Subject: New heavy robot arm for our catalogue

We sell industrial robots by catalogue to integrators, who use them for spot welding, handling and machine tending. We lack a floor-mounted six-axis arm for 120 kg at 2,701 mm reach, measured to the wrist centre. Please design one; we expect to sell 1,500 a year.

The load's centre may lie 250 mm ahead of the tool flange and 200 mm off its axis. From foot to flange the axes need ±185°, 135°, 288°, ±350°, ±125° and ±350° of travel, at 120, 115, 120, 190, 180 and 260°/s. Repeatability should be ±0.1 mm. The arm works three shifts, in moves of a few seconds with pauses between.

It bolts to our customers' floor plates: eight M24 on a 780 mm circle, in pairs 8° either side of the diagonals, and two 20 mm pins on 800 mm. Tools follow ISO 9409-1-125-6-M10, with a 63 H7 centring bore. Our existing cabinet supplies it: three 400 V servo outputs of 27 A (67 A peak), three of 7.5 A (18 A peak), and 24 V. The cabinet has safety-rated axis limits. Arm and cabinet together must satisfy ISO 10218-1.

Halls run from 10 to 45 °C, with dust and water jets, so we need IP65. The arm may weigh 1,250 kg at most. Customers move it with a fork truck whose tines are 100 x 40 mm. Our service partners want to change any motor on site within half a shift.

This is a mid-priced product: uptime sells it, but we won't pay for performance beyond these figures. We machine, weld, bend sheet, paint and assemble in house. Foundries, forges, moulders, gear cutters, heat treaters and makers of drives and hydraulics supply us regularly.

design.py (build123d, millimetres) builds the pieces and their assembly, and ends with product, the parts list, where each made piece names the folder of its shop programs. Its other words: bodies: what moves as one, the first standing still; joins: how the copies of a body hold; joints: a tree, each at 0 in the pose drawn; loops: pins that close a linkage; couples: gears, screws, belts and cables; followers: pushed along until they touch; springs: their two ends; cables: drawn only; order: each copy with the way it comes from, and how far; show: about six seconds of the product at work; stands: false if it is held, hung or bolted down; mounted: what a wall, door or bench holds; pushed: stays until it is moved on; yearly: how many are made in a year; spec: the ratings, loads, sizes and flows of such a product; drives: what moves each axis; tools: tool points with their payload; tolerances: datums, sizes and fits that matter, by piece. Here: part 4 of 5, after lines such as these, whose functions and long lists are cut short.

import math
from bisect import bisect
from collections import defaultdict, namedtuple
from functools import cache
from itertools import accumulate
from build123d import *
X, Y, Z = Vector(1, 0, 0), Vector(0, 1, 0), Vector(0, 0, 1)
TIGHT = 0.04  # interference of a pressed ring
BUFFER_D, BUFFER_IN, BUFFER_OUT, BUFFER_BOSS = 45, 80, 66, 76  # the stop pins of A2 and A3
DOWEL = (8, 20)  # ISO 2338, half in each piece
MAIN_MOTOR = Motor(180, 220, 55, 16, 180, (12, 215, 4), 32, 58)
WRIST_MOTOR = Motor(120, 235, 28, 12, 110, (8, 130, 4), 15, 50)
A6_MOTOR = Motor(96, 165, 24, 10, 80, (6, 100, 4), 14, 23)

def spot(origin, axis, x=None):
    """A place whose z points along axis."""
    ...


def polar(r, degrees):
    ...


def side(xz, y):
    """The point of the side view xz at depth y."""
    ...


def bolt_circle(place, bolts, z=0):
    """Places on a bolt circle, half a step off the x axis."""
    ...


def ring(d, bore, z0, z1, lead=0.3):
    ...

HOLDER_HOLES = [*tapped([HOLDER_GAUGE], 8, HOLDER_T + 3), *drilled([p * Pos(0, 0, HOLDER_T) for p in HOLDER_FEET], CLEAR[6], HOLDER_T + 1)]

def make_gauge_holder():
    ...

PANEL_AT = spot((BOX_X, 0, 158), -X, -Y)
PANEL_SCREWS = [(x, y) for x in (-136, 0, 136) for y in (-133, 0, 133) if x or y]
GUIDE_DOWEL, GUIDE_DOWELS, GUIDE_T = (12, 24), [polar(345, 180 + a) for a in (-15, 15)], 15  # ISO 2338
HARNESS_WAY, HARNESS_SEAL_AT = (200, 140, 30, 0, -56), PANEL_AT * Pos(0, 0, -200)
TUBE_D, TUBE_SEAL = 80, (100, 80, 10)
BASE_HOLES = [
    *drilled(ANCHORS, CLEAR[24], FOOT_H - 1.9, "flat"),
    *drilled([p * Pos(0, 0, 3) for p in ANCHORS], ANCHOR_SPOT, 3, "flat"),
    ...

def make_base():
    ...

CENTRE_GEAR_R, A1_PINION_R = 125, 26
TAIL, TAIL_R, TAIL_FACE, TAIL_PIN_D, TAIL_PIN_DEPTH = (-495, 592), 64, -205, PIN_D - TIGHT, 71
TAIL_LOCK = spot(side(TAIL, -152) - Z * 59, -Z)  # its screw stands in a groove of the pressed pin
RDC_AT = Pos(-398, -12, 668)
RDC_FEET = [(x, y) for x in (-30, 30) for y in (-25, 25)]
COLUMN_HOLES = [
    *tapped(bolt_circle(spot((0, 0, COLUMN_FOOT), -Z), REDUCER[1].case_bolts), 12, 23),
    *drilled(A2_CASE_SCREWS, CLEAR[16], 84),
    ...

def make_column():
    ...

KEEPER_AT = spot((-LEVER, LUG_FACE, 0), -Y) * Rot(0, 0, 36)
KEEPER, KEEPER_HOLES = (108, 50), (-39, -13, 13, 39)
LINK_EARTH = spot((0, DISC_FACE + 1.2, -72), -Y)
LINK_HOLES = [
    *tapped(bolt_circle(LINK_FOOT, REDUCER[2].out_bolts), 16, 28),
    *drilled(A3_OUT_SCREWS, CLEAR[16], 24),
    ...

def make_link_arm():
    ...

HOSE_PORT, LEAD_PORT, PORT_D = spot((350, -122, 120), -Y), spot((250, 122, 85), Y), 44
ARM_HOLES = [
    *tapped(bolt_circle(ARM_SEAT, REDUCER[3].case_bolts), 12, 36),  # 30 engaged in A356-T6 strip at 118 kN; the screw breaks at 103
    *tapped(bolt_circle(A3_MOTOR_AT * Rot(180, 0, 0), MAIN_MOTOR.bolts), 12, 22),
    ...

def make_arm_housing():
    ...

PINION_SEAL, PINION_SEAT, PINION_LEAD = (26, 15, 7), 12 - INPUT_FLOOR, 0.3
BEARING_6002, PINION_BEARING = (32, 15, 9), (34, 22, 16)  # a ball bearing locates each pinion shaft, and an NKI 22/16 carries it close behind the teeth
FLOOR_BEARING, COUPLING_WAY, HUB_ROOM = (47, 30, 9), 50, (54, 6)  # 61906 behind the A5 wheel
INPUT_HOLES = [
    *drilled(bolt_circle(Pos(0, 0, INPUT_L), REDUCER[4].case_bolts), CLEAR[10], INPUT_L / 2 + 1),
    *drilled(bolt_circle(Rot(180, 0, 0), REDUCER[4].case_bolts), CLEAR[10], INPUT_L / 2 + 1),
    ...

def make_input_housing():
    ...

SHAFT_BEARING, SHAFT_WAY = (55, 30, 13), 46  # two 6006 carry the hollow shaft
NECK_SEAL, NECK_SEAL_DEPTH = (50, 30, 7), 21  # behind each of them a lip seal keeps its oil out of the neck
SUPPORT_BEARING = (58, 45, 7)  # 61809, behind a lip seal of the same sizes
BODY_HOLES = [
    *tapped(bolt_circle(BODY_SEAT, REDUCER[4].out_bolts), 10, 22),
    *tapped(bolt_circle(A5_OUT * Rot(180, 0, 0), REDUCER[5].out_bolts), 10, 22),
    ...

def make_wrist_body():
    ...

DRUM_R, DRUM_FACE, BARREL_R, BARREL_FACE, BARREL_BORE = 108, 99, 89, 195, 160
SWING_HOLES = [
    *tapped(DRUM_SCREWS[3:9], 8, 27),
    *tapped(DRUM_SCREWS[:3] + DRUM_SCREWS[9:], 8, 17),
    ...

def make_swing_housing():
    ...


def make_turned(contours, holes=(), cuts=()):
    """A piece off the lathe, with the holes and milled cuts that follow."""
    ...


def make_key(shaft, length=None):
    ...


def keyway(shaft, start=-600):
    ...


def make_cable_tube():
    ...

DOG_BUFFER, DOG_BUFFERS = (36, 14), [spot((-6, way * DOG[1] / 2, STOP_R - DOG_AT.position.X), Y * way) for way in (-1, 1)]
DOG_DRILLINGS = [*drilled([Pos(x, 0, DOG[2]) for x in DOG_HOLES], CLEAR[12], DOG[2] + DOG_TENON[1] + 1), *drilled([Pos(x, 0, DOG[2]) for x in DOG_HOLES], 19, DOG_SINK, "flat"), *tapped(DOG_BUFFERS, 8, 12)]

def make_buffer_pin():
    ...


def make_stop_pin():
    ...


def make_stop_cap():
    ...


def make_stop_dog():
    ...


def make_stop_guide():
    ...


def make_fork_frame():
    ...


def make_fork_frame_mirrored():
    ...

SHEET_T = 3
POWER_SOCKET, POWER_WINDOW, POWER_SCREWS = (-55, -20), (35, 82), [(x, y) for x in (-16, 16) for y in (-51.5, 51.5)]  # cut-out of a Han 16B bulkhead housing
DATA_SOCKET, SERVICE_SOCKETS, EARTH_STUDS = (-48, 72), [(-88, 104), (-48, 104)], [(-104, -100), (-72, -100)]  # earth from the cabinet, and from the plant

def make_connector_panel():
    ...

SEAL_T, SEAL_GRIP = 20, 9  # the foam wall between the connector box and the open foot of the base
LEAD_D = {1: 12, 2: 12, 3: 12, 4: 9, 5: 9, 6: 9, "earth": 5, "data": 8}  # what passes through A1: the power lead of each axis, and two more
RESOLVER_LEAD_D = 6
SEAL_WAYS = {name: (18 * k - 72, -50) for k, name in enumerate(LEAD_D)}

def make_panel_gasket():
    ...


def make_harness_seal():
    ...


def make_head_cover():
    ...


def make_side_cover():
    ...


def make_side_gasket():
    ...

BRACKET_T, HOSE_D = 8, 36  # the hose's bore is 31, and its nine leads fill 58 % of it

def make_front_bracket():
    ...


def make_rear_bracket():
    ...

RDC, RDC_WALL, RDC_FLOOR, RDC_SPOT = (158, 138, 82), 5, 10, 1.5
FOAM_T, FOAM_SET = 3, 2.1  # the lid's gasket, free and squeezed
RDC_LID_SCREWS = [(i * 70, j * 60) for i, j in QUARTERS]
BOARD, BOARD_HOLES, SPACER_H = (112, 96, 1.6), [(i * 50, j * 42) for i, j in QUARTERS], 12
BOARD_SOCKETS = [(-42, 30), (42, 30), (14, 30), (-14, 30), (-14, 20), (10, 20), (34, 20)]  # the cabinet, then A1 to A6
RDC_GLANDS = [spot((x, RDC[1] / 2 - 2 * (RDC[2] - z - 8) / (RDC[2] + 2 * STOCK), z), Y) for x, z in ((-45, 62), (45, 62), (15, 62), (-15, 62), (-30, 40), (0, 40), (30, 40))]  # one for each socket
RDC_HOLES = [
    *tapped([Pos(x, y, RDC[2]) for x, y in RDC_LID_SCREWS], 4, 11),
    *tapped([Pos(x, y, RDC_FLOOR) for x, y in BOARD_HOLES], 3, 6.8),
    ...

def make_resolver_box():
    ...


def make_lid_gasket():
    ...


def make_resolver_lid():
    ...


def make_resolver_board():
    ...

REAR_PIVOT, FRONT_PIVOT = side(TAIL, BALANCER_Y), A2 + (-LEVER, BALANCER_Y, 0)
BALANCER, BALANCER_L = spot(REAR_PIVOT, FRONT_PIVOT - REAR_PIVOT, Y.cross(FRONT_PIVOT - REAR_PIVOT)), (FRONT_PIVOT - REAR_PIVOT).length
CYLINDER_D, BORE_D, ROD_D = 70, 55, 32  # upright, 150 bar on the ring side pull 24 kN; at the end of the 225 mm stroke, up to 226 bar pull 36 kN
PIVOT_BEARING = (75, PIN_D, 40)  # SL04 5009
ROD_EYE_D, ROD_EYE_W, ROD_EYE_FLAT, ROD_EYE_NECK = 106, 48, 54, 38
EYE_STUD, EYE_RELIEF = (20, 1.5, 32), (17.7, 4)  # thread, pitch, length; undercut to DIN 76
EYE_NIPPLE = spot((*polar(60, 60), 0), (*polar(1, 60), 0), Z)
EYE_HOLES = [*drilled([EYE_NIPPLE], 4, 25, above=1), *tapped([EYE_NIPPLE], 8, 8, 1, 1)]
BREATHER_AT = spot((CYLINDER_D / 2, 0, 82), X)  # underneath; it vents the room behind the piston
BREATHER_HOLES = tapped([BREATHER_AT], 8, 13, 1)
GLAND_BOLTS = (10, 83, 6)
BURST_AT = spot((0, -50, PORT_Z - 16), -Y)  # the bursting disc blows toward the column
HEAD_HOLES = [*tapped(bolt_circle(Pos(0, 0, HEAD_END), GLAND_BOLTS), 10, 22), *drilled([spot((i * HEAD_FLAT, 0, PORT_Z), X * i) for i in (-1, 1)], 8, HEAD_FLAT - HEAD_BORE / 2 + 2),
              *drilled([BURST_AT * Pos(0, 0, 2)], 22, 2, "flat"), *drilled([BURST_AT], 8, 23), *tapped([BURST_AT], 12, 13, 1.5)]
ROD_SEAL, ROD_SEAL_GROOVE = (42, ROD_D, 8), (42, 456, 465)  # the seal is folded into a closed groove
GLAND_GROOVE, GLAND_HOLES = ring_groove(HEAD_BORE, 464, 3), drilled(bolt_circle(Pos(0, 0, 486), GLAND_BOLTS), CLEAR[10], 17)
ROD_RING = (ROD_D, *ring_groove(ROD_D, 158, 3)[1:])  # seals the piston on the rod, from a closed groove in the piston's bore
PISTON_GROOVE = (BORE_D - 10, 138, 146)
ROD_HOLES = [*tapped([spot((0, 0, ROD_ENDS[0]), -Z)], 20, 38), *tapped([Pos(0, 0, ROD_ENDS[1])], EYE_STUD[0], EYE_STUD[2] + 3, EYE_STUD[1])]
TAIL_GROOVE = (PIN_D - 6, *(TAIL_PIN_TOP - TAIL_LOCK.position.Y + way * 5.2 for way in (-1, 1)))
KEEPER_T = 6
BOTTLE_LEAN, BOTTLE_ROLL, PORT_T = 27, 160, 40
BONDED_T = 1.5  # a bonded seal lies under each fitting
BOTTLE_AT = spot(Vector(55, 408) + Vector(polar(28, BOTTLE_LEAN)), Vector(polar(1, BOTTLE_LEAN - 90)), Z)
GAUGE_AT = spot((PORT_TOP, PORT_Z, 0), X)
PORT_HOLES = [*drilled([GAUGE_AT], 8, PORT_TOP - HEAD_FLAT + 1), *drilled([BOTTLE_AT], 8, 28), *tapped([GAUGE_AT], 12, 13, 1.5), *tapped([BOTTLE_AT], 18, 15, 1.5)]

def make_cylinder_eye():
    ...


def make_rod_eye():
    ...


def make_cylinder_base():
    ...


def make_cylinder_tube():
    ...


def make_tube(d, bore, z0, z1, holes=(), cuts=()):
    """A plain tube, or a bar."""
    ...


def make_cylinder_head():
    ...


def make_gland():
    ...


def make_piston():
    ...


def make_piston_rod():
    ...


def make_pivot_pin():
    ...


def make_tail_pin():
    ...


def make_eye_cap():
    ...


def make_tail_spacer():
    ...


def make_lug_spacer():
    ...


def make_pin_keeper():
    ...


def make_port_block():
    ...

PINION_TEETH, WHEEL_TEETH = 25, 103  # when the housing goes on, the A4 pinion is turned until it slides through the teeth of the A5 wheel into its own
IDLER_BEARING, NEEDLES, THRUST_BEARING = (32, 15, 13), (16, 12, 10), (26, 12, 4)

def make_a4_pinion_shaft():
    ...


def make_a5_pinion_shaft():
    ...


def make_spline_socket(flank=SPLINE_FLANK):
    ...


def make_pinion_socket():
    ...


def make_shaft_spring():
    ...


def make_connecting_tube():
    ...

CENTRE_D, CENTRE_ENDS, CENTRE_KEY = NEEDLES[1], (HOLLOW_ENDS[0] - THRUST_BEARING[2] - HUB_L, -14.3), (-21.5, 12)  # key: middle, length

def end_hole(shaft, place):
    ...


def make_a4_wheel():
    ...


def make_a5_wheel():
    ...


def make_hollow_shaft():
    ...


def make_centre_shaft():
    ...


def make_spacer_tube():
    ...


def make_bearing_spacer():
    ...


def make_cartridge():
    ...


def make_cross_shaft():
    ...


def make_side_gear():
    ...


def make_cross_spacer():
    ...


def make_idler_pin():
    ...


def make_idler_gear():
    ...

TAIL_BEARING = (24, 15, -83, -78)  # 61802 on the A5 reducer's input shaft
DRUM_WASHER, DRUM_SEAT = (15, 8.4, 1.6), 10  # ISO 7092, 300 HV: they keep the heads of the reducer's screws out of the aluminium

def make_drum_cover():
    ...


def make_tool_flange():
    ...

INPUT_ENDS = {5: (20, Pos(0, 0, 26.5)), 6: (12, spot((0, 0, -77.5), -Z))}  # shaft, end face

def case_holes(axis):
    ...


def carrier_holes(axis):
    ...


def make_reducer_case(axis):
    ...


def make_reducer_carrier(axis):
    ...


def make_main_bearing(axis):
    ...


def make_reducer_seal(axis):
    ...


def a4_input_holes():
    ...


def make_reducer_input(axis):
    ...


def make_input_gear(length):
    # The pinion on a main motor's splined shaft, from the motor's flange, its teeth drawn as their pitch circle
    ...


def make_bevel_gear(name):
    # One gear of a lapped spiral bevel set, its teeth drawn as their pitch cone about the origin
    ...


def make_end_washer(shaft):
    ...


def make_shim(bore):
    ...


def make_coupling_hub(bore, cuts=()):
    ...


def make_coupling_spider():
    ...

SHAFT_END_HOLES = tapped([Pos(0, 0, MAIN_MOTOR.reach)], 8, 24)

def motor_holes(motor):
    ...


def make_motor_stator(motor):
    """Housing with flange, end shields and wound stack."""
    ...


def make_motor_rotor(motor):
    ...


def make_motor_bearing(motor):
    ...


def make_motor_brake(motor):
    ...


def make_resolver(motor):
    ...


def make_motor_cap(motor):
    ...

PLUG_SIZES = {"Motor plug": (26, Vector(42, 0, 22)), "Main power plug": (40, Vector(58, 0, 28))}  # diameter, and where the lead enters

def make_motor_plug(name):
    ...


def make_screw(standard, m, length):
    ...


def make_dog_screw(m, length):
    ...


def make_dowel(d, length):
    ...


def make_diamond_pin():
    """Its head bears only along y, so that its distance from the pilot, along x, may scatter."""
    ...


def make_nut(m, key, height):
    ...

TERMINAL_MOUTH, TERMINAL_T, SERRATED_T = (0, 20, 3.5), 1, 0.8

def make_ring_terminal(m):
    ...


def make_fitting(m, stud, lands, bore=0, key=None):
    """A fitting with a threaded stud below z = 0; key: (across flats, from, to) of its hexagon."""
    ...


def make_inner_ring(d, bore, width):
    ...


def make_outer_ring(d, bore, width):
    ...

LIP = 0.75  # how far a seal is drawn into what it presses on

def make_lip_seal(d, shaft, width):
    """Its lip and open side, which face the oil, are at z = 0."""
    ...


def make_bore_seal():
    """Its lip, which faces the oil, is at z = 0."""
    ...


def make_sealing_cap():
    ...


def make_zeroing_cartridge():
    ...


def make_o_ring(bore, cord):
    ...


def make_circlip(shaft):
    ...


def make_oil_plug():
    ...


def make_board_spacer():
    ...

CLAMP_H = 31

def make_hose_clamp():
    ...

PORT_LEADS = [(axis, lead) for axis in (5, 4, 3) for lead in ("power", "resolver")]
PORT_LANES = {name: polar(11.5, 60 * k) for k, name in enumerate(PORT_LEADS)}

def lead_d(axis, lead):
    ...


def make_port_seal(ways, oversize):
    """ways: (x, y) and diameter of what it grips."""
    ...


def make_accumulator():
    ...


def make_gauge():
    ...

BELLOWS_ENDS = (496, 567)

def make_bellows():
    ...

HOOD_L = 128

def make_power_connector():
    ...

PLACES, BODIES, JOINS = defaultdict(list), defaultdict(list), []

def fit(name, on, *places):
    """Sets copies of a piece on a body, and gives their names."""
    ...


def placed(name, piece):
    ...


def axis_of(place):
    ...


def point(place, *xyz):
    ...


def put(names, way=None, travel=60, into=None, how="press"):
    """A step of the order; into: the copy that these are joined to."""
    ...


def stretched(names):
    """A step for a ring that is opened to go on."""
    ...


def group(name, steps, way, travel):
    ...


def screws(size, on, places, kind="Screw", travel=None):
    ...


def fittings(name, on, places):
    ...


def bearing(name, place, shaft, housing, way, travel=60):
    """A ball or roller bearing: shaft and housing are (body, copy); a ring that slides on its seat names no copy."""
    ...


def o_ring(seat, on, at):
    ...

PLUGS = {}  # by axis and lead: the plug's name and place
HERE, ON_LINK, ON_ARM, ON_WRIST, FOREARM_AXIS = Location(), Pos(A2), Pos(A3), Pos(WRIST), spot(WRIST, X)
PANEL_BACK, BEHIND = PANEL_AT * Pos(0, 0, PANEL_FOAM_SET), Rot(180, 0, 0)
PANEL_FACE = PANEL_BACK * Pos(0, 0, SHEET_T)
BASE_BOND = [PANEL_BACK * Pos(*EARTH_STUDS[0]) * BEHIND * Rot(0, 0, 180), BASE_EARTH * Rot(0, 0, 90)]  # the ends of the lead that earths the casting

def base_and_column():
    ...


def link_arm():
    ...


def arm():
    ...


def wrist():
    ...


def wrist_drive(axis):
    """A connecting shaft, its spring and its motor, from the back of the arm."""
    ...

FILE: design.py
def counterbalance():
    at, along = BALANCER, axis_of(BALANCER)
    rear, front, keeper = spot(REAR_PIVOT, -Y, along), spot(FRONT_PIVOT, -Y, -along), ON_LINK * KEEPER_AT
    ports = [at * Rot(0, 0, BOTTLE_ROLL + turn) * Rot(90, 0, 0) for turn in (0, 180)]
    head, sealed = at * Rot(0, 0, BOTTLE_ROLL), Pos(0, 0, BONDED_T)
    piston = [
        put(fit("Piston rod", "rod", at)),
        put(fit("Rod eye", "rod", front), along, 50),
        bearing("Pivot bearing", front * Pos(0, 0, -20), ("link arm", None), ("rod", "Rod eye-1"), -Y),
        put(fit("Bellows", "cylinder", at), -along, 450),
        stretched(fit("Rod band", "rod", at)),
        *group("gland", [put(fit("Gland", "cylinder", head)), stretched(fit("Rod seal", "cylinder", at * Pos(0, 0, ROD_SEAL_GROOVE[2] - ROD_SEAL[2]))), o_ring(GLAND_GROOVE, "cylinder", at)], -along, 380),
        stretched(fit("Gland band", "cylinder", at)),
        *group("sealed piston", [put(fit("Piston", "rod", at)), o_ring(ROD_RING, "rod", at)], -along, 60),
        screws("M20x60", "rod", [at * Pos(0, 0, 120) * Rot(180, 0, 0)]),
        stretched(fit("Piston seal", "rod", at)),
    ]
    return [
        *group("counterbalance", [
            put(fit("Cylinder tube", "cylinder", at)),
            put(fit("Cylinder base", "cylinder", at), -along, 30, "Cylinder tube-1", "weld"),  # MAG fillets, all round
            put(fit("Cylinder eye", "cylinder", rear), -along, 30, "Cylinder base-1", "weld"),
            put(fit("Cylinder head", "cylinder", head), along, 30, "Cylinder tube-1", "weld"),
            *[put(fit("Port block", "cylinder", port), Plane(port).x_dir, 30, "Cylinder head-1", "weld") for port in ports],
            bearing("Pivot bearing", rear * Pos(0, 0, -20), ("column", "Tail pin-1"), ("cylinder", "Cylinder eye-1"), -Y, 80),
            *group("piston", piston, along, 400),
            *[screws("M10x35", "cylinder", [place], travel=70) for place in bolt_circle(head, GLAND_BOLTS, 486)],
            *fittings("Bonded seal M18", "cylinder", [port * BOTTLE_AT for port in ports]),
            *fittings("Bonded seal M12", "cylinder", [*(port * GAUGE_AT for port in ports), head * BURST_AT]),
            *fittings("Accumulator", "cylinder", [port * BOTTLE_AT * sealed for port in ports]),
            *fittings("Pressure gauge", "cylinder", [ports[0] * GAUGE_AT * sealed]),
            *fittings("Filling valve", "cylinder", [ports[1] * GAUGE_AT * sealed]),
            *fittings("Bursting disc", "cylinder", [head * BURST_AT * sealed]),
            *fittings("Grease nipple", "cylinder", [rear * EYE_NIPPLE]),
            *fittings("Breather", "cylinder", [at * BREATHER_AT]),
            put(fit("Tail spacer", "column", spot(side(TAIL, TAIL_FACE), -Y)), Y),
            *[put(fit("Lug spacer", "link arm", spot(FRONT_PIVOT + way * 20, way)), way) for way in (Y, -Y)],
        ], -along, 300),
        put(fit("Tail pin", "column", rear * Pos(0, 0, 20)), -Y, 180, "Column-1"),
        screws("M10x25", "column", [TAIL_LOCK * Pos(0, 0, 25 + TAIL_GROOVE[0] / 2 - 59)], "Set screw"),
        put(fit("Eye cap", "column", rear * Pos(0, 0, 20)), -Y),
        screws("M8x30", "column", [rear * Pos(x, 0, 36) for x in KEEPER_HOLES[1:3]]),
        put(fit("Pivot pin", "link arm", keeper), -Y, 200),
        put(fit("Pin keeper", "link arm", keeper), -Y),
        screws("M8x20", "link arm", [keeper * Pos(x, 0, KEEPER_T) for x in KEEPER_HOLES]),
    ]


def earth_tag(at):
    """A ring terminal on a washer whose teeth bite into the bare metal."""
    return [*fittings("Serrated washer", "base", [at]), *fittings("Ring terminal M8", "base", [at * Pos(0, 0, SERRATED_T)])]


def electrics():
    board, lid, feet = RDC_AT * Pos(0, 0, RDC_FLOOR + SPACER_H), RDC_AT * Pos(0, 0, RDC[2] + FOAM_SET), [RDC_AT * Pos(x, y, RDC_FLOOR - RDC_SPOT) for x, y in RDC_FEET]
    power = [PANEL_BACK * Pos(*POWER_SOCKET) * Pos(x, y) for x, y in POWER_SCREWS]
    stud, bond = (at * Pos(0, 0, SERRATED_T + TERMINAL_T) for at in BASE_BOND)
    return [
        put(fit("Resolver box", "column", RDC_AT), Z),
        put(fit("Sealing washer", "column", *feet), Z, 100),
        screws("M5x16", "column", [at * Pos(0, 0, 1) for at in feet]),
        put(fit("Board spacer", "column", *[RDC_AT * Pos(x, y, RDC_FLOOR) for x, y in BOARD_HOLES]), Z, 100),
        put(fit("Resolver board", "column", board), Z, 100),
        screws("M3x6", "column", [board * Pos(x, y, BOARD[2]) for x, y in BOARD_HOLES]),
        *fittings("Cable gland", "column", [RDC_AT * RDC_GLANDS[0]]),
        *fittings("Resolver gland", "column", [RDC_AT * p for p in RDC_GLANDS[1:]]),
        put(fit("Lid gasket", "column", RDC_AT * Pos(0, 0, RDC[2])), Z),
        put(fit("Resolver lid", "column", lid), Z),
        screws("M4x14", "column", [lid * Pos(x, y, SHEET_T) for x, y in RDC_LID_SCREWS], "Button screw"),
        put(fit("Harness seal", "base", HARNESS_SEAL_AT), into="Base-1") | {"path": [tuple(X * -60), tuple(Z * 40), tuple(X * -160)]},
        *earth_tag(BASE_BOND[1]),
        screws("M8x16", "base", [bond]),
        put(fit("Panel gasket", "base", PANEL_AT), -X),
        *group("connector panel", [
            put(fit("Connector panel", "base", PANEL_BACK)),
            put(fit("Power connector", "base", PANEL_FACE * Pos(*POWER_SOCKET)), -X),
            screws("M4x14", "base", [at * Pos(0, 0, SHEET_T + 5) for at in power], "Button screw"),
            put(fit("Lock nut M4", "base", *[at * BEHIND for at in power]), X),
            *fittings("Data connector", "base", [PANEL_FACE * Pos(*DATA_SOCKET)]),
            *fittings("Service socket", "base", [PANEL_FACE * Pos(x, y) for x, y in SERVICE_SOCKETS]),
            put(fit("Lock nut M20", "base", PANEL_BACK * Pos(*DATA_SOCKET) * BEHIND) + fit("Lock nut M12", "base", *[PANEL_BACK * Pos(x, y) * BEHIND for x, y in SERVICE_SOCKETS]), X),
            *earth_tag(BASE_BOND[0]),
            screws("M8x20", "base", [stud, PANEL_BACK * Pos(*EARTH_STUDS[1]) * BEHIND]),
            *[put(fit("Earth nut", "base", *[PANEL_FACE * Pos(x, y, z) for x, y in EARTH_STUDS]), -X) for z in (0, 6.8)],
        ], -X, 60),
        screws("M6x16", "base", [PANEL_FACE * Pos(x, y) for x, y in PANEL_SCREWS], "Button screw"),
    ]


ORDER = [*base_and_column(), *link_arm(), *arm(), *wrist(), *wrist_drive(4), *wrist_drive(5), *counterbalance(), *electrics()]
JOINS += [["Coupling spider-1", f"Coupling hub {A6_MOTOR.shaft}-1", "press"], ["Bearing 61809 outer-1", "Wrist body-1", "press"], ["Bearing 61809 inner-1", "Cartridge-1", "press"], ["Gland band-1", "Bellows-1", "clamp"], ["Bellows-1", "Gland-1", "press"],
          ["Rod seal-1", "Gland-1", "press"]]


# ---------------------------------------------------------------- harness
def fixed_on(link, *ways):
    """Points (place, direction) of a cable on one body."""
    return [[link, tuple(Vector(p)), tuple(Vector(d).normalized())] for p, d in ways]


def cable(d, *runs, finish="black rubber"):
    return {"d": d, "finish": finish, "through": [p for run in runs for p in run]}


def plug_end(axis, lead):
    name, at = PLUGS[axis, lead]
    return point(at, *PLUG_SIZES[name][1]), -Plane(at).x_dir


def through_a1(name):
    """From its socket in the connector panel, through the foam wall and up the cable tube."""
    k = list(LEAD_D).index(name)
    (x, y), socket = polar(22, 150 - 45 * k), (*DATA_SOCKET, -11) if name == "data" else (POWER_SOCKET[0], POWER_SOCKET[1] + 33 - 11 * k)
    return fixed_on("base", (point(PANEL_BACK, *socket), X), *[(point(HARNESS_SEAL_AT, *SEAL_WAYS[name], z), X) for z in (SEAL_T + 5, -5)], ((x, y, 200), Z)) + fixed_on("column", ((x, y, 430), Z))


def from_board(k):
    """From a socket of the resolver board out through its gland. The contacts are put into the plug after the lead is threaded."""
    gland = RDC_AT * RDC_GLANDS[k]
    return fixed_on("column", (point(RDC_AT, *BOARD_SOCKETS[k], RDC_FLOOR + SPACER_H + 8), (0, 0.3, 1)), (point(gland, 0, 0, -9), Y), (point(gland, 0, 0, 22), Y))


# The leads of A6 lie in a loop below the connecting shafts, long enough to be plugged in before the wrist goes on
SERVICE_LOOP = [((630, -25, 1872), (-1, 0, -0.4)), ((580, 18, 1856), (0, 1, -0.1)), ((630, 64, 1852), X)]


def to_motor(axis, lead):
    """Along the hose, and on from its end in the arm."""
    if axis == 6:
        y = 12 if lead == "resolver" else -12
        return HOSE + fixed_on("arm", *[(Vector(at) + Y * y, way) for at, way in SERVICE_LOOP], plug_end(axis, lead))
    k, port = PORT_LEADS.index((axis, lead)), [(point(ON_ARM * LEAD_PORT, *PORT_LANES[axis, lead], z), Y) for z in (-25, 8)]
    outside = [((500, 265, 1760), (-0.7, 0.3, -0.7))] if axis == 3 else [((470, 180 - 11 * k, 1906), -X), ((230, 180 - 11 * k, 1906), -X), ((70 + 14 * k, 115, 1872), (-0.3, -1, 0))]
    return HOSE + fixed_on("arm", *port, *outside, plug_end(axis, lead))


FRONT_HOLDER, REAR_HOLDER, HEAD_HOLDER = PLACES["Hose clamp"]
BOND_MOUTHS = [point(at, *TERMINAL_MOUTH) + axis_of(at) * SERRATED_T for at in BASE_BOND]
HOSE_TO_LINK = [
    *fixed_on("column", ((5, 130, 540), Y), ((-100, 266, 515), (-1, 0, -0.3)), ((-274, 182, 406), (-0.6, -0.8, -0.25)), ((-338, 20, 398), -Y), ((-338, -86, 388), -Y),
              (point(REAR_HOLDER, 0, 0, CLAMP_H), X), ((-40, -256, 384), (1, -0.3, 0)), (point(FRONT_HOLDER, 0, 0, CLAMP_H), X), ((205, -266, 386), X)),
    *fixed_on("link arm", ((322, -262, 590), Z)),
]
HOSE = [
    *HOSE_TO_LINK,
    *fixed_on("link arm", ((330, -270, 1000), Z), ((346, -270, 1650), (0.1, 0.05, 1)), (point(HEAD_HOLDER, 0, 0, CLAMP_H), Plane(HEAD_HOLDER).x_dir)),
    *fixed_on("arm", ((412, -302, 1886), (0.8, -0.25, 0.55)), ((570, -290, 1925), (1, 0.4, 0)), *[(point(ON_ARM * HOSE_PORT, 0, 0, z), Y) for z in (20, -42)]),
]
CABLES = [
    cable(22, fixed_on("base", (point(PANEL_FACE, *POWER_SOCKET, HOOD_L), -X), ((-790, 55, 11), (-0.2, 0, -1)))),
    cable(8, fixed_on("base", (point(PANEL_FACE, *DATA_SOCKET, 56), -X), ((-592, 84, 185), (-0.3, 0.3, -1)), ((-650, 78, 130), (-1, -0.2, -0.2)), ((-735, 72, 96), (-1, 0, -0.8)), ((-790, 72, 5), (-0.2, 0, -1)))),
    cable(6, fixed_on("base", (point(PANEL_BACK, *EARTH_STUDS[0], -8 - SERRATED_T - TERMINAL_T), X), ((-440, 80, 82), Z), (point(PANEL_BACK, POWER_SOCKET[0] - 8, POWER_SOCKET[1] - 36), -X)), finish="green rubber"),
    cable(6, fixed_on("base", (BOND_MOUTHS[0], (0.2, 0, 1)), ((-452, 108, 135), (1, 0, 0.4)), ((-400, 112, 140), (1, 0, 0.3)), ((-345, 114, 190), (1, -0.4, 0.5)), (BOND_MOUTHS[1], (0.2, -1, 0))), finish="green rubber"),
    *[cable(4, fixed_on("base", (point(PANEL_BACK, x, y, -7), X), (point(PANEL_BACK, (x + DATA_SOCKET[0]) / 2, y - 14, -34), (0, x - DATA_SOCKET[0], -28)), (point(PANEL_BACK, *DATA_SOCKET, -11) + Z * 5, -X)))
      for x, y in SERVICE_SOCKETS],
    cable(HOSE_D, HOSE),
    cable(LEAD_D[1], through_a1(1), fixed_on("column", ((-30, 20, 660), Z), ((-160, 20, 800), -X), plug_end(1, "power")), finish="orange rubber"),
    cable(LEAD_D[2], through_a1(2), fixed_on("column", ((22, 160, 588), Y), ((50, 330, 605), (0.4, 1, 0)), ((155, 425, 617), X), plug_end(2, "power")), finish="orange rubber"),
    cable(LEAD_D["data"], from_board(0), fixed_on("column", ((-330, 250, 660), (1, 0.3, -0.5)), ((-34, 200, 566), -Y)), [[link, p, tuple(-Vector(d))] for link, p, d in through_a1("data")[::-1]]),
    cable(RESOLVER_LEAD_D, from_board(1), fixed_on("column", ((-318, 128, 724), (1, 0.1, 0.1)), ((-262, 100, 734), (0.4, -1, 0)), plug_end(1, "resolver"))),
    cable(RESOLVER_LEAD_D, from_board(2), fixed_on("column", ((-280, 215, 690), (1, 0.4, -0.2)), ((40, 340, 660), (1, 0.7, 0)), ((165, 400, 673), X), plug_end(2, "resolver"))),
    cable(LEAD_D["earth"], through_a1("earth"), HOSE_TO_LINK, fixed_on("link arm", ((326, -220, 700), Y), (point(ON_LINK * LINK_EARTH, *TERMINAL_MOUTH), (0, 0.3, -1))), finish="green rubber"),
    *[cable(LEAD_D[axis], through_a1(axis), to_motor(axis, "power")) for axis in (3, 4, 5, 6)],
    *[cable(RESOLVER_LEAD_D, from_board(axis), fixed_on("column", ((-310, 230, 650 + 7 * axis), (1, 0.3, -0.4)), ((7 * axis - 46, 205, 596), -Y), ((7 * axis - 36, 75, 572), -Z)), to_motor(axis, "resolver"))
      for axis in (3, 4, 5, 6)],
]


if __name__ == "__main__":
    assembly = Compound(children=[
        *placed("Base", make_base()),  # Base
        *placed("Column", make_column()),  # Column
        *placed("Link arm", make_link_arm()),  # Link arm
        *placed("Arm housing", make_arm_housing()),  # Arm housing
        *placed("Input housing", make_input_housing()),  # Input housing
        *placed("Wrist body", make_wrist_body()),  # Wrist body
        *placed("Swing housing", make_swing_housing()),  # Swing housing
        *placed("Cable tube", make_cable_tube()),  # Cable tube
        *placed("Stop pin", make_stop_pin()),  # Stop pin
        *placed("Buffer pin", make_buffer_pin()),  # Buffer pin
        *placed("Lid gasket", make_lid_gasket()),  # Lid gasket
        *placed("Stop cap", make_stop_cap()),  # Stop cap
        *placed("Stop dog", make_stop_dog()),  # Stop dog
        *placed("Stop guide", make_stop_guide()),  # Stop guide
        *placed("Fork frame", make_fork_frame()),  # Fork frame
        *placed("Fork frame mirrored", make_fork_frame_mirrored()),  # Fork frame mirrored
        *placed("Connector panel", make_connector_panel()),  # Connector panel
        *placed("Panel gasket", make_panel_gasket()),  # Panel gasket
        *placed("Harness seal", make_harness_seal()),  # Harness seal
        *placed("Head cover", make_head_cover()),  # Head cover
        *placed("Side cover", make_side_cover()),  # Side cover
        *placed("Side gasket", make_side_gasket()),  # Side gasket
        *placed("Front bracket", make_front_bracket()),  # Front bracket
        *placed("Rear bracket", make_rear_bracket()),  # Rear bracket
        *placed("Resolver box", make_resolver_box()),  # Resolver box
        *placed("Resolver lid", make_resolver_lid()),  # Resolver lid
        *placed("Resolver board", make_resolver_board()),  # Resolver board
        *placed("Cylinder eye", make_cylinder_eye()),  # Cylinder eye
        *placed("Rod eye", make_rod_eye()),  # Rod eye
        *placed("Cylinder base", make_cylinder_base()),  # Cylinder base
        *placed("Cylinder tube", make_cylinder_tube()),  # Cylinder tube
        *placed("Cylinder head", make_cylinder_head()),  # Cylinder head
        *placed("Gland", make_gland()),  # Gland
        *placed("Piston", make_piston()),  # Piston
        *placed("Piston rod", make_piston_rod()),  # Piston rod
        *placed("Pivot pin", make_pivot_pin()),  # Pivot pin
        *placed("Tail pin", make_tail_pin()),  # Tail pin
        *placed("Eye cap", make_eye_cap()),  # Eye cap
        *placed("Tail spacer", make_tail_spacer()),  # Tail spacer
        *placed("Lug spacer", make_lug_spacer()),  # Lug spacer
        *placed("Pin keeper", make_pin_keeper()),  # Pin keeper
        *placed("Port block", make_port_block()),  # Port block
        *placed("A4 pinion shaft", make_a4_pinion_shaft()),  # A4 pinion shaft
        *placed("A5 pinion shaft", make_a5_pinion_shaft()),  # A5 pinion shaft
        *placed("Spline socket", make_spline_socket()),  # Spline socket
        *placed("Pinion socket", make_pinion_socket()),  # Pinion socket
        *placed("Connecting tube", make_connecting_tube()),  # Connecting tube
        *placed("A4 wheel", make_a4_wheel()),  # A4 wheel
        *placed("A5 wheel", make_a5_wheel()),  # A5 wheel
        *placed("Hollow shaft", make_hollow_shaft()),  # Hollow shaft
        *placed("Centre shaft", make_centre_shaft()),  # Centre shaft
        *placed("Spacer tube", make_spacer_tube()),  # Spacer tube
        *placed("Bearing spacer", make_bearing_spacer()),  # Bearing spacer
        *placed("Cartridge", make_cartridge()),  # Cartridge
        *placed("Cross shaft", make_cross_shaft()),  # Cross shaft
        *placed("Cross spacer", make_cross_spacer()),  # Cross spacer
        *placed("Side gear", make_side_gear()),  # Side gear
        *placed("Idler gear", make_idler_gear()),  # Idler gear
        *placed("Idler pin", make_idler_pin()),  # Idler pin
        *placed("Drum cover", make_drum_cover()),  # Drum cover
        *placed("Tool flange", make_tool_flange()),  # Tool flange
        *placed("Gauge holder", make_gauge_holder()),  # Gauge holder
        *placed("A1 reducer case", make_reducer_case(1)),  # A1 reducer case
        *placed("A1 reducer carrier", make_reducer_carrier(1)),  # A1 reducer carrier
        *placed("A1 main bearing", make_main_bearing(1)),  # A1 main bearing
        *placed("A1 output seal", make_reducer_seal(1)),  # A1 output seal
        *placed("A1 centre gear", make_reducer_input(1)),  # A1 centre gear
        *placed("A1 input gear", make_input_gear(107)),  # A1 input gear
        *placed("A2 reducer case", make_reducer_case(2)),  # A2 reducer case
        *placed("A2 reducer carrier", make_reducer_carrier(2)),  # A2 reducer carrier
        *placed("A2 main bearing", make_main_bearing(2)),  # A2 main bearing
        *placed("A2 output seal", make_reducer_seal(2)),  # A2 output seal
        *placed("A2 input gear", make_input_gear(130)),  # A2 input gear
        *placed("A3 reducer case", make_reducer_case(3)),  # A3 reducer case
        *placed("A3 reducer carrier", make_reducer_carrier(3)),  # A3 reducer carrier
        *placed("A3 main bearing", make_main_bearing(3)),  # A3 main bearing
        *placed("A3 output seal", make_reducer_seal(3)),  # A3 output seal
        *placed("A3 input gear", make_input_gear(95)),  # A3 input gear
        *placed("A4 reducer case", make_reducer_case(4)),  # A4 reducer case
        *placed("A4 reducer carrier", make_reducer_carrier(4)),  # A4 reducer carrier
        *placed("A4 main bearing", make_main_bearing(4)),  # A4 main bearing
        *placed("A4 output seal", make_reducer_seal(4)),  # A4 output seal
        *placed("A4 reducer input", make_reducer_input(4)),  # A4 reducer input
        *placed("A5 reducer case", make_reducer_case(5)),  # A5 reducer case
        *placed("A5 reducer carrier", make_reducer_carrier(5)),  # A5 reducer carrier
        *placed("A5 main bearing", make_main_bearing(5)),  # A5 main bearing
        *placed("A5 output seal", make_reducer_seal(5)),  # A5 output seal
        *placed("A5 reducer input", make_reducer_input(5)),  # A5 reducer input
        *placed("A6 reducer case", make_reducer_case(6)),  # A6 reducer case
        *placed("A6 reducer carrier", make_reducer_carrier(6)),  # A6 reducer carrier
        *placed("A6 main bearing", make_main_bearing(6)),  # A6 main bearing
        *placed("A6 output seal", make_reducer_seal(6)),  # A6 output seal
        *placed("A6 reducer input", make_reducer_input(6)),  # A6 reducer input
        *placed("Main motor stator", make_motor_stator(MAIN_MOTOR)),  # Main motor stator
        *placed("Main motor rotor", make_motor_rotor(MAIN_MOTOR)),  # Main motor rotor
        *placed("Main motor brake", make_motor_brake(MAIN_MOTOR)),  # Main motor brake
        *placed("Main motor resolver", make_resolver(MAIN_MOTOR)),  # Main motor resolver
        *placed("Main motor cap", make_motor_cap(MAIN_MOTOR)),  # Main motor cap
        *placed("Main motor bearing", make_motor_bearing(MAIN_MOTOR)),  # Main motor bearing
        *placed("Wrist motor stator", make_motor_stator(WRIST_MOTOR)),  # Wrist motor stator
        *placed("Wrist motor rotor", make_motor_rotor(WRIST_MOTOR)),  # Wrist motor rotor
        *placed("Wrist motor brake", make_motor_brake(WRIST_MOTOR)),  # Wrist motor brake
        *placed("Wrist motor resolver", make_resolver(WRIST_MOTOR)),  # Wrist motor resolver
        *placed("Wrist motor cap", make_motor_cap(WRIST_MOTOR)),  # Wrist motor cap
        *placed("Wrist motor bearing", make_motor_bearing(WRIST_MOTOR)),  # Wrist motor bearing
        *placed("A6 motor stator", make_motor_stator(A6_MOTOR)),  # A6 motor stator
        *placed("A6 motor rotor", make_motor_rotor(A6_MOTOR)),  # A6 motor rotor
        *placed("A6 motor brake", make_motor_brake(A6_MOTOR)),  # A6 motor brake
        *placed("A6 motor resolver", make_resolver(A6_MOTOR)),  # A6 motor resolver
        *placed("A6 motor cap", make_motor_cap(A6_MOTOR)),  # A6 motor cap
        *placed("A6 motor bearing", make_motor_bearing(A6_MOTOR)),  # A6 motor bearing
        *placed("Motor plug", make_motor_plug("Motor plug")),  # Motor plug
        *placed("Main power plug", make_motor_plug("Main power plug")),  # Main power plug
        *placed("Bearing 6002 inner", make_inner_ring(*BEARING_6002)),  # Bearing 6002 inner
        *placed("Bearing 6002 outer", make_outer_ring(*BEARING_6002)),  # Bearing 6002 outer
        *placed("Bearing 6006 inner", make_inner_ring(*SHAFT_BEARING)),  # Bearing 6006 inner
        *placed("Bearing 6006 outer", make_outer_ring(*SHAFT_BEARING)),  # Bearing 6006 outer
        *placed("Bearing 61906 inner", make_inner_ring(*FLOOR_BEARING)),  # Bearing 61906 inner
        *placed("Bearing 61906 outer", make_outer_ring(*FLOOR_BEARING)),  # Bearing 61906 outer
        *placed("Bearing 3002 inner", make_inner_ring(*IDLER_BEARING)),  # Bearing 3002 inner
        *placed("Bearing 3002 outer", make_outer_ring(*IDLER_BEARING)),  # Bearing 3002 outer
        *placed("Bearing 61809 inner", make_inner_ring(*SUPPORT_BEARING)),  # Bearing 61809 inner
        *placed("Bearing 61809 outer", make_outer_ring(*SUPPORT_BEARING)),  # Bearing 61809 outer
        *placed("Bearing NKI22 inner", make_inner_ring(*PINION_BEARING)),  # Bearing NKI22 inner
        *placed("Bearing NKI22 outer", make_outer_ring(*PINION_BEARING)),  # Bearing NKI22 outer
        *placed("Pivot bearing inner", make_inner_ring(*PIVOT_BEARING)),  # Pivot bearing inner
        *placed("Pivot bearing outer", make_outer_ring(*PIVOT_BEARING)),  # Pivot bearing outer

        *placed("Needle bearing", make_turned(ring(NEEDLES[0] + TIGHT, NEEDLES[1] + 0.04, 0, NEEDLES[2]))),  # Needle bearing
        *placed("Thrust bearing", make_tube(THRUST_BEARING[0], THRUST_BEARING[1] + 0.1, 0, THRUST_BEARING[2])),  # Thrust bearing
        *placed("Coupling hub 12", make_coupling_hub(CENTRE_D)),  # Coupling hub 12
        *placed("Coupling hub 14", make_coupling_hub(A6_MOTOR.shaft, [keyway(A6_MOTOR.shaft)])),  # Coupling hub 14
        *placed("Coupling spider", make_coupling_spider()),  # Coupling spider
        *placed("Cable tube seal", make_lip_seal(*TUBE_SEAL)),  # Cable tube seal
        *placed("Pinion seal", make_lip_seal(*PINION_SEAL)),  # Pinion seal
        *placed("Neck seal", make_lip_seal(*NECK_SEAL)),  # Neck seal
        *placed("Bore seal", make_bore_seal()),  # Bore seal
        *placed("Support seal", make_lip_seal(*SUPPORT_BEARING)),  # Support seal
        *placed("Flange seal", make_lip_seal(BARREL_BORE, 140, 10)),  # Flange seal
        *placed("Sealing cap", make_sealing_cap()),  # Sealing cap
        *placed("Rod seal", make_lip_seal(*ROD_SEAL)),  # Rod seal
        *placed("Piston seal", make_tube(BORE_D + 2 * LIP, *PISTON_GROOVE)),  # Piston seal
        *placed("O-ring 32x3", make_o_ring(32, 3)),  # O-ring 32x3
        *placed("O-ring 48x2.5", make_o_ring(48, 2.5)),  # O-ring 48x2.5
        *placed("O-ring 55.2x3", make_o_ring(55.2, 3)),  # O-ring 55.2x3
        *placed("O-ring 76x2.5", make_o_ring(76, 2.5)),  # O-ring 76x2.5
        *placed("O-ring 77.6x1.5", make_o_ring(77.6, 1.5)),  # O-ring 77.6x1.5
        *placed("O-ring 106x2.5", make_o_ring(106, 2.5)),  # O-ring 106x2.5
        *placed("O-ring 121x2", make_o_ring(121, 2)),  # O-ring 121x2
        *placed("O-ring 122x2.5", make_o_ring(122, 2.5)),  # O-ring 122x2.5
        *placed("O-ring 148x2", make_o_ring(148, 2)),  # O-ring 148x2
        *placed("O-ring 161.5x3", make_o_ring(161.5, 3)),  # O-ring 161.5x3
        *placed("O-ring 176x2.5", make_o_ring(176, 2.5)),  # O-ring 176x2.5
        *placed("O-ring 192x2.5", make_o_ring(192, 2.5)),  # O-ring 192x2.5
        *placed("O-ring 230x2", make_o_ring(230, 2)),  # O-ring 230x2
        *placed("O-ring 254x2", make_o_ring(254, 2)),  # O-ring 254x2
        *placed("O-ring 268x2.5", make_o_ring(268, 2.5)),  # O-ring 268x2.5
        *placed("O-ring 331x2.5", make_o_ring(331, 2.5)),  # O-ring 331x2.5
        *placed("O-ring 366x2.5", make_o_ring(366, 2.5)),  # O-ring 366x2.5
        *placed("Bellows", make_bellows()),  # Bellows
        *placed("Gland band", make_tube(61.2, 60, BELLOWS_ENDS[0] + 1, BELLOWS_ENDS[0] + 9)),  # Gland band
        *placed("Rod band", make_tube(37.2, 36, BELLOWS_ENDS[1] - 9, BELLOWS_ENDS[1] - 1)),  # Rod band
        *placed("Accumulator", make_accumulator()),  # Accumulator
        *placed("Pressure gauge", make_gauge()),  # Pressure gauge
        *placed("Filling valve", make_fitting(12, 12, [(12, 0, 12), (18, 12, 28)], key=(17, 0, 8))),  # Filling valve
        *placed("Bursting disc", make_fitting(12, 12, [(16, 0, 18)], key=(19, 0, 8))),  # Bursting disc
        *placed("Buffer sleeve", make_tube(70, BUFFER_D - 0.6, BUFFER_OUT - 46, BUFFER_OUT - 1)),  # Buffer sleeve
        *placed("Dog buffer", make_fitting(8, 10, [(DOG_BUFFER[0], 0, DOG_BUFFER[1])])),  # Dog buffer
        *placed("Breather", make_fitting(8, 8, [(10, 0, 8)], 3, (12, 0, 4))),  # Breather
        *placed("Grease nipple", make_fitting(8, 6, [(7, 0, 9), (11, 9, 20)], key=(9, 0, 4))),  # Grease nipple
        *placed("Vent valve", make_fitting(10, 8, [(12, 0, 14), (18, 14, 26)], key=(17, 0, 6))),  # Vent valve
        *placed("Sealing washer", make_tube(10, 5.4, 0, 1)),  # Sealing washer
        *placed("Bonded seal M12", make_tube(18, 12.7, 0, BONDED_T)),  # Bonded seal M12
        *placed("Bonded seal M18", make_tube(26, 18.7, 0, BONDED_T)),  # Bonded seal M18
        *placed("Ring terminal", make_ring_terminal(6)),  # Ring terminal
        *placed("Ring terminal M8", make_ring_terminal(8)),  # Ring terminal M8
        *placed("Serrated washer", make_tube(15, 8.4, 0, SERRATED_T)),  # Serrated washer
        *placed("A5 buffer", make_fitting(5, 5, [(18, 0, 5)])),  # A5 buffer
        *placed("Oil plug", make_oil_plug()),  # Oil plug
        *placed("Zeroing cartridge", make_zeroing_cartridge()),  # Zeroing cartridge
        *placed("Hose clamp", make_hose_clamp()),  # Hose clamp
        *placed("Hose seal", make_port_seal([((0, 0), HOSE_D)], 1.5)),  # Hose seal
        *placed("Lead seal", make_port_seal([(at, lead_d(*name)) for name, at in PORT_LANES.items()], 2.3)),  # Lead seal
        *placed("Cable gland", make_fitting(16, 8, [(17, 0, 20)], 8.4, (19, 0, 5))),  # Cable gland
        *placed("Resolver gland", make_fitting(12, 8, [(14, 0, 18)], RESOLVER_LEAD_D + 0.4, (15, 0, 5))),  # Resolver gland
        *placed("Power connector", make_power_connector()),  # Power connector
        *placed("Data connector", make_fitting(20, 14, [(34, 0, 36), (22, 36, 56)])),  # Data connector
        *placed("Service socket", make_fitting(12, 10, [(18, 0, 22)], key=(19, 0, 5))),  # Service socket
        *placed("Board spacer", make_board_spacer()),  # Board spacer
        *placed("Shaft spring", make_shaft_spring()),  # Shaft spring
        *placed("Circlip", make_circlip(15)),  # Circlip
        *placed("Snap ring", make_circlip(22)),  # Snap ring
        *placed("Circlip 30", make_circlip(30)),  # Circlip 30
        *placed("End washer M4", make_end_washer(12)),  # End washer M4
        *placed("End washer M6", make_end_washer(20)),  # End washer M6
        *placed("Washer", make_tube(20, 5.3, 0, 1.5)),  # Washer
        *placed("Washer M8", make_tube(*DRUM_WASHER[:2], 0, DRUM_WASHER[2])),  # Washer M8
        *placed("Shim 12", make_shim(12)),  # Shim 12
        *placed("Shim 20", make_shim(20)),  # Shim 20
        *placed("Shim 30", make_shim(30)),  # Shim 30
        *placed("Earth nut", make_nut(8, 13, 6.8)),  # Earth nut
        *placed("Lock nut M4", make_nut(4, 7, 5)),  # Lock nut M4
        *placed("Lock nut M8", make_nut(8, 13, 4)),  # Lock nut M8
        *placed("Lock nut M12", make_nut(12, 18, 6)),  # Lock nut M12
        *placed("Lock nut M20", make_nut(20, 30, 10)),  # Lock nut M20
        *placed("Key 4x4x12", make_key(CENTRE_D, CENTRE_KEY[1])),  # Key 4x4x12
        *placed("Key 4x4x18", make_key(12)),  # Key 4x4x18
        *placed("Key 5x5x16", make_key(14)),  # Key 5x5x16
        *placed("Key 8x7x20", make_key(30)),  # Key 8x7x20
        *placed("Dowel 8x20", make_dowel(*DOWEL)),  # Dowel 8x20
        *placed("Diamond pin 8x20", make_diamond_pin()),  # Diamond pin 8x20
        *placed("Dowel 12x24", make_dowel(*GUIDE_DOWEL)),  # Dowel 12x24
        *placed("A5 bevel pinion", make_bevel_gear("A5 bevel pinion")),  # A5 bevel pinion
        *placed("A5 bevel wheel", make_bevel_gear("A5 bevel wheel")),  # A5 bevel wheel
        *placed("Centre bevel pinion", make_bevel_gear("Centre bevel pinion")),  # Centre bevel pinion
        *placed("Centre bevel wheel", make_bevel_gear("Centre bevel wheel")),  # Centre bevel wheel
        *placed("A6 bevel pinion", make_bevel_gear("A6 bevel pinion")),  # A6 bevel pinion
        *placed("A6 bevel wheel", make_bevel_gear("A6 bevel wheel")),  # A6 bevel wheel
        *placed("A5 input bearing", make_turned(ring(*TAIL_BEARING))),  # A5 input bearing
        *placed("Screw M3x6", make_screw("ISO4762", 3, 6)),  # Screw M3x6
        *placed("Screw M4x12", make_screw("ISO4762", 4, 12)),  # Screw M4x12
        *placed("Screw M5x12", make_screw("ISO4762", 5, 12)),  # Screw M5x12
        *placed("Screw M5x16", make_screw("ISO4762", 5, 16)),  # Screw M5x16
        *placed("Screw M6x16", make_screw("ISO4762", 6, 16)),  # Screw M6x16
        *placed("Screw M6x25", make_screw("ISO4762", 6, 25)),  # Screw M6x25
        *placed("Screw M6x60", make_screw("ISO4762", 6, 60)),  # Screw M6x60
        *placed("Screw M8x16", make_screw("ISO4762", 8, 16)),  # Screw M8x16
        *placed("Screw M8x20", make_screw("ISO4762", 8, 20)),  # Screw M8x20
        *placed("Screw M8x30", make_screw("ISO4762", 8, 30)),  # Screw M8x30
        *placed("Screw M8x40", make_screw("ISO4762", 8, 40)),  # Screw M8x40
        *placed("Screw M8x50", make_screw("ISO4762", 8, 50)),  # Screw M8x50
        *placed("Screw M10x35", make_screw("ISO4762", 10, 35)),  # Screw M10x35
        *placed("Screw M10x80", make_screw("ISO4762", 10, 80)),  # Screw M10x80
        *placed("Screw M10x200", make_screw("ISO4762", 10, 200)),  # Screw M10x200
        *placed("Screw M12x25", make_screw("ISO4762", 12, 25)),  # Screw M12x25
        *placed("Screw M12x30", make_screw("ISO4762", 12, 30)),  # Screw M12x30
        *placed("Screw M12x35", make_screw("ISO4762", 12, 35)),  # Screw M12x35
        *placed("Screw M12x40", make_screw("ISO4762", 12, 40)),  # Screw M12x40
        *placed("Screw M12x55", make_screw("ISO4762", 12, 55)),  # Screw M12x55
        *placed("Screw M12x60", make_screw("ISO4762", 12, 60)),  # Screw M12x60
        *placed("Screw M12x80", make_screw("ISO4762", 12, 80)),  # Screw M12x80
        *placed("Screw M16x55", make_screw("ISO4762", 16, 55)),  # Screw M16x55
        *placed("Screw M16x60", make_screw("ISO4762", 16, 60)),  # Screw M16x60
        *placed("Screw M16x110", make_screw("ISO4762", 16, 110)),  # Screw M16x110
        *placed("Screw M16x130", make_screw("ISO4762", 16, 130)),  # Screw M16x130
        *placed("Screw M20x60", make_screw("ISO4762", 20, 60)),  # Screw M20x60
        *placed("Button screw M4x14", make_screw("ISO7380", 4, 14)),  # Button screw M4x14
        *placed("Button screw M6x12", make_screw("ISO7380", 6, 12)),  # Button screw M6x12
        *placed("Button screw M6x16", make_screw("ISO7380", 6, 16)),  # Button screw M6x16
        *placed("Button screw M6x20", make_screw("ISO7380", 6, 20)),  # Button screw M6x20
        *placed("Button screw M10x30", make_screw("ISO7380", 10, 30)),  # Button screw M10x30
        *placed("Countersunk screw M5x14", make_screw("ISO10642", 5, 14)),  # Countersunk screw M5x14
        *placed("Dog screw M6x8", make_dog_screw(6, 8)),  # Dog screw M6x8
        *placed("Set screw M10x25", make_screw("ISO4026", 10, 25)),  # Set screw M10x25
    ])

ORANGE, BLACK = "#f2600c paint", "black paint"
RATIO = {1: 44, 2: 235, 3: 210, 4: 38, 5: 34, 6: 81}  # of each reducer
A1_STAGE, SPUR_STAGE, BEVEL_STAGE = CENTRE_GEAR_R / A1_PINION_R, WHEEL_TEETH / PINION_TEETH, 1.2
REDUCER_NAME = {1: "hollow cycloidal reducer, 440 mm, 4400 Nm, i = 44", 2: "cycloidal reducer, 395 mm, 7000 Nm, i = 235", 3: "cycloidal reducer, 325 mm, 4900 Nm, i = 210",
                4: "hollow cycloidal reducer, 238 mm, 1000 Nm, i = 38", 5: "cycloidal reducer, 196 mm, 1000 Nm, i = 34", 6: "cycloidal reducer, 159 mm, 450 Nm, i = 81"}
MOTOR_NAME = {MAIN_MOTOR: "AC servo motor 400 V 7 kW 4500 rpm, 32 Nm at standstill, 80 Nm peak, with resolver and 24 V brake",
              WRIST_MOTOR: "AC servo motor 400 V 2.5 kW 5200 rpm, 8 Nm at standstill, 19 Nm peak, with resolver and 24 V brake",
              A6_MOTOR: "AC servo motor 400 V 1.6 kW 5200 rpm, 5 Nm at standstill, 12 Nm peak, with resolver and 24 V brake"}


def made(folder, material, finish, holes=()):
    return {"folder": folder, "material": material, "finish": finish, **({"threads": threads(holes)} if threads(holes) else {})}


def bought(name, grams, finish="steel", material="steel", holes=(), stud=None, **more):
    """stud: (diameter, pitch, length) of a male thread below z = 0."""
    male = [{"male": True, "d": stud[0], "pitch": stud[1], "from": [0, 0, 0], "to": [0, 0, -stud[2]]}] if stud else []
    return {"bought": name, "grams": grams, "finish": finish, "material": material, **({"threads": threads(holes) + male} if threads(holes) + male else {}), **more}


def threads(holes):
    return [{"male": False, "d": h.d, "pitch": h.pitch, "from": tuple(h.place.position), "to": tuple(point(h.place, 0, 0, -h.depth))} for h in holes if h.kind == "tap"]


def hinge(name, on, at, axis, moves=None, **more):
    return {"name": name, "type": "hinge", "on": on, "moves": moves or name, "at": tuple(at), "axis": tuple(axis), **more}


def geared(follows, drive, ratio, *between, unit=True):
    return {"follows": follows, "drive": drive, "ratio": ratio, "between": [name if "-" in name else name + "-1" for name in between], **({"unit": True} if unit else {})}


def drive(joint, size, copy, rated, peak, speed, coupled=None):
    return {"joint": joint, "by": [f"{size} motor stator-{copy}", f"{size} motor rotor-{copy}"], "rated": rated, "peak": peak, "speed": speed, "brake": True, **({"with": coupled} if coupled else {})}


product = {
    "name": "Six-axis industrial robot, 120 kg, 2.7 m",
    "yearly": 1500,
    # Screws are of class 10.9, those of the reducers and the stop dog 12.9, those of the motors 8.8; all go in with thread locker, and the oil plugs with sealant.
    # A1, A2, A3, the input housing, the tongue, the side case and the barrel each have a filler and a drain for their gear oil, CLP 150.
    "pieces": {
        "Base": made("base", "ductile iron", ORANGE, BASE_HOLES),
        "Column": made("column", "ductile iron", ORANGE, COLUMN_HOLES),
        "Link arm": made("link_arm", "ductile iron", ORANGE, LINK_HOLES),
        "Arm housing": made("arm_housing", "aluminium A356", ORANGE, ARM_HOLES),
        "Input housing": made("input_housing", "aluminium A356", ORANGE, INPUT_HOLES),
        "Wrist body": made("wrist_body", "ductile iron", ORANGE, BODY_HOLES),
        "Swing housing": made("swing_housing", "ductile iron", ORANGE, SWING_HOLES),
        "Cable tube": made("cable_tube", "structural steel S355", "blackened steel"),
        "Stop pin": made("stop_pin", "alloy steel 42CrMo4", "blackened steel"),
        "Buffer pin": made("buffer_pin", "alloy steel 42CrMo4", "blackened steel"),
        "Lid gasket": made("lid_gasket", "foam", "black rubber"),
        "Stop cap": made("stop_cap", "steel C45", ORANGE),
        "Stop dog": made("stop_dog", "steel C45", ORANGE, DOG_DRILLINGS),
        "Stop guide": made("stop_guide", "structural steel S355", ORANGE),
        "Fork frame": made("fork_frame", "structural steel S600MC", "#4a1612 paint"),
        "Fork frame mirrored": made("fork_frame_mirrored", "structural steel S600MC", "#4a1612 paint"),
        "Connector panel": made("connector_panel", "mild steel S235", BLACK),
        "Panel gasket": made("panel_gasket", "foam", "black rubber"),
        "Harness seal": made("harness_seal", "foam", "black rubber"),
        "Head cover": made("head_cover", "aluminium 5052-H32", ORANGE),
        "Side cover": made("side_cover", "aluminium 5052-H32", ORANGE),
        "Side gasket": made("side_gasket", "rubber NBR", "black rubber"),
        "Front bracket": made("front_bracket", "structural steel S355", BLACK),
        "Rear bracket": made("rear_bracket", "structural steel S355", BLACK),
        "Resolver box": made("resolver_box", "aluminium A356", BLACK, RDC_HOLES),
        "Resolver lid": made("resolver_lid", "aluminium 5052-H32", BLACK),
        "Resolver board": made("resolver_board", "FR4", "green plastic"),
        "Cylinder eye": made("cylinder_eye", "structural steel S355", BLACK, EYE_HOLES),
        "Rod eye": made("rod_eye", "alloy steel 42CrMo4", BLACK) | {"threads": [{"male": True, "d": EYE_STUD[0], "pitch": EYE_STUD[1], "from": [ROD_EYE_FLAT + EYE_RELIEF[1], 0, 0], "to": [ROD_EYE_FLAT + EYE_STUD[2], 0, 0]}]},
        "Cylinder base": made("cylinder_base", "structural steel S355", BLACK),
        "Cylinder tube": made("cylinder_tube", "structural steel S355", BLACK, BREATHER_HOLES),
        "Cylinder head": made("cylinder_head", "structural steel S355", BLACK, HEAD_HOLES),
        "Gland": made("gland", "cast iron", BLACK),
        "Piston": made("piston", "cast iron", "steel"),
        "Piston rod": made("piston_rod", "structural steel S355", "chrome", ROD_HOLES),
        "Pivot pin": made("pivot_pin", "alloy steel 42CrMo4", "blackened steel"),
        "Tail pin": made("tail_pin", "alloy steel 42CrMo4", "blackened steel"),
        "Eye cap": made("eye_cap", "aluminium 6061-T6", BLACK),
        "Tail spacer": made("tail_spacer", "steel C45", "blackened steel"),
        "Lug spacer": made("lug_spacer", "steel C45", "blackened steel"),
        "Pin keeper": made("pin_keeper", "mild steel S235", ORANGE),
        "Port block": made("port_block", "structural steel S355", BLACK, PORT_HOLES),
        "A4 pinion shaft": made("a4_pinion_shaft", "alloy steel 42CrMo4", "steel"),
        "A5 pinion shaft": made("a5_pinion_shaft", "alloy steel 42CrMo4", "steel"),
        "Spline socket": made("spline_socket", "case-hardening steel 16MnCr5", "steel"),
        "Pinion socket": made("pinion_socket", "case-hardening steel 16MnCr5", "steel"),
        "Connecting tube": made("connecting_tube", "structural steel S355", "steel"),
        "A4 wheel": made("a4_wheel", "alloy steel 42CrMo4", "steel"),
        "A5 wheel": made("a5_wheel", "alloy steel 42CrMo4", "steel"),
        "Hollow shaft": made("hollow_shaft", "hardened shaft steel", "steel"),
        "Centre shaft": made("centre_shaft", "hardened shaft steel", "steel"),
        "Spacer tube": made("spacer_tube", "structural steel S355", "steel"),
        "Bearing spacer": made("bearing_spacer", "steel C45", "steel"),
        "Cartridge": made("cartridge", "steel C45", "steel"),
        "Cross shaft": made("cross_shaft", "alloy steel 42CrMo4", "steel"),
        "Cross spacer": made("cross_spacer", "steel C45", "steel"),
        "Side gear": made("side_gear", "alloy steel 42CrMo4", "steel"),
        "Idler gear": made("idler_gear", "alloy steel 42CrMo4", "steel"),
        "Idler pin": made("idler_pin", "alloy steel 42CrMo4", "steel"),
        "Drum cover": made("drum_cover", "aluminium 6061-T6", ORANGE),
        "Tool flange": made("tool_flange", "alloy steel 42CrMo4", "steel"),
        "Gauge holder": made("gauge_holder", "aluminium 6061-T6", ORANGE, HOLDER_HOLES),
        "A1 reducer case": bought(REDUCER_NAME[1], 40000, BLACK, holes=case_holes(1)),
        "A1 reducer carrier": bought(REDUCER_NAME[1], 42000, "blackened steel", holes=carrier_holes(1)),
        "A1 main bearing": bought(REDUCER_NAME[1], 1800),
        "A1 output seal": bought(REDUCER_NAME[1], 200, "brown rubber", "rubber FKM"),
        "A1 centre gear": bought(REDUCER_NAME[1], 8500),
        "A1 input gear": bought(REDUCER_NAME[1], 1200),
        "A2 reducer case": bought(REDUCER_NAME[2], 27000, BLACK, holes=case_holes(2)),
        "A2 reducer carrier": bought(REDUCER_NAME[2], 49000, "blackened steel", holes=carrier_holes(2)),
        "A2 main bearing": bought(REDUCER_NAME[2], 2400),
        "A2 output seal": bought(REDUCER_NAME[2], 200, "brown rubber", "rubber FKM"),
        "A2 input gear": bought(REDUCER_NAME[2], 1600),
        "A3 reducer case": bought(REDUCER_NAME[3], 15500, BLACK, holes=case_holes(3)),
        "A3 reducer carrier": bought(REDUCER_NAME[3], 28000, "blackened steel", holes=carrier_holes(3)),
        "A3 main bearing": bought(REDUCER_NAME[3], 1200),
        "A3 output seal": bought(REDUCER_NAME[3], 120, "brown rubber", "rubber FKM"),
        "A3 input gear": bought(REDUCER_NAME[3], 950),
        "A4 reducer case": bought(REDUCER_NAME[4], 8000, BLACK, holes=case_holes(4)),
        "A4 reducer carrier": bought(REDUCER_NAME[4], 6500, "blackened steel", holes=carrier_holes(4)),
        "A4 main bearing": bought(REDUCER_NAME[4], 500),
        "A4 output seal": bought(REDUCER_NAME[4], 60, "brown rubber", "rubber FKM"),
        "A4 reducer input": bought(REDUCER_NAME[4], 900, holes=a4_input_holes()),
        "A5 reducer case": bought(REDUCER_NAME[5], 3400, BLACK, holes=case_holes(5)),
        "A5 reducer carrier": bought(REDUCER_NAME[5], 5800, "blackened steel", holes=carrier_holes(5)),
        "A5 main bearing": bought(REDUCER_NAME[5], 380),
        "A5 output seal": bought(REDUCER_NAME[5], 50, "brown rubber", "rubber FKM"),
        "A5 reducer input": bought(REDUCER_NAME[5], 500, holes=end_hole(*INPUT_ENDS[5])),
        "A6 reducer case": bought(REDUCER_NAME[6], 1900, BLACK, holes=case_holes(6)),
        "A6 reducer carrier": bought(REDUCER_NAME[6], 2800, "blackened steel", holes=carrier_holes(6)),
        "A6 main bearing": bought(REDUCER_NAME[6], 190),
        "A6 output seal": bought(REDUCER_NAME[6], 30, "brown rubber", "rubber FKM"),
        "A6 reducer input": bought(REDUCER_NAME[6], 140, holes=end_hole(*INPUT_ENDS[6])),
        "Main motor stator": bought(MOTOR_NAME[MAIN_MOTOR], 14500, BLACK, holes=motor_holes(MAIN_MOTOR)),
        "Main motor rotor": bought(MOTOR_NAME[MAIN_MOTOR], 6500, holes=SHAFT_END_HOLES),
        "Main motor brake": bought(MOTOR_NAME[MAIN_MOTOR], 2200, "blackened steel"),
        "Main motor resolver": bought(MOTOR_NAME[MAIN_MOTOR], 250, "copper"),
        "Main motor cap": bought(MOTOR_NAME[MAIN_MOTOR], 400, BLACK, "aluminium"),
        "Main motor bearing": bought(MOTOR_NAME[MAIN_MOTOR], 370),
        "Wrist motor stator": bought(MOTOR_NAME[WRIST_MOTOR], 7000, BLACK, holes=motor_holes(WRIST_MOTOR)),
        "Wrist motor rotor": bought(MOTOR_NAME[WRIST_MOTOR], 3000),
        "Wrist motor brake": bought(MOTOR_NAME[WRIST_MOTOR], 1200, "blackened steel"),
        "Wrist motor resolver": bought(MOTOR_NAME[WRIST_MOTOR], 150, "copper"),
        "Wrist motor cap": bought(MOTOR_NAME[WRIST_MOTOR], 120, "aluminium", "aluminium"),
        "Wrist motor bearing": bought(MOTOR_NAME[WRIST_MOTOR], 130),
        "A6 motor stator": bought(MOTOR_NAME[A6_MOTOR], 3300, BLACK, holes=motor_holes(A6_MOTOR)),
        "A6 motor rotor": bought(MOTOR_NAME[A6_MOTOR], 1400),
        "A6 motor brake": bought(MOTOR_NAME[A6_MOTOR], 450, "blackened steel"),
        "A6 motor resolver": bought(MOTOR_NAME[A6_MOTOR], 120, "copper"),
        "A6 motor cap": bought(MOTOR_NAME[A6_MOTOR], 80, "aluminium", "aluminium"),
        "A6 motor bearing": bought(MOTOR_NAME[A6_MOTOR], 70),
        "Motor plug": bought("keyed right-angle motor connector 630 V 30 A", 140, "nickel", "brass", stud=(20, 1, 4)),
        "Main power plug": bought("keyed right-angle motor connector size 1.5, 630 V 70 A", 380, "nickel", "brass", stud=(20, 1, 4)),
        "Bearing 6002 inner": bought("ball bearing 6002-2RS C3, 15 x 32 x 9", 11),
        "Bearing 6002 outer": bought("ball bearing 6002-2RS C3, 15 x 32 x 9", 19),
        "Bearing 6006 inner": bought("ball bearing 6006 C3, 30 x 55 x 13", 40),
        "Bearing 6006 outer": bought("ball bearing 6006 C3, 30 x 55 x 13", 76),
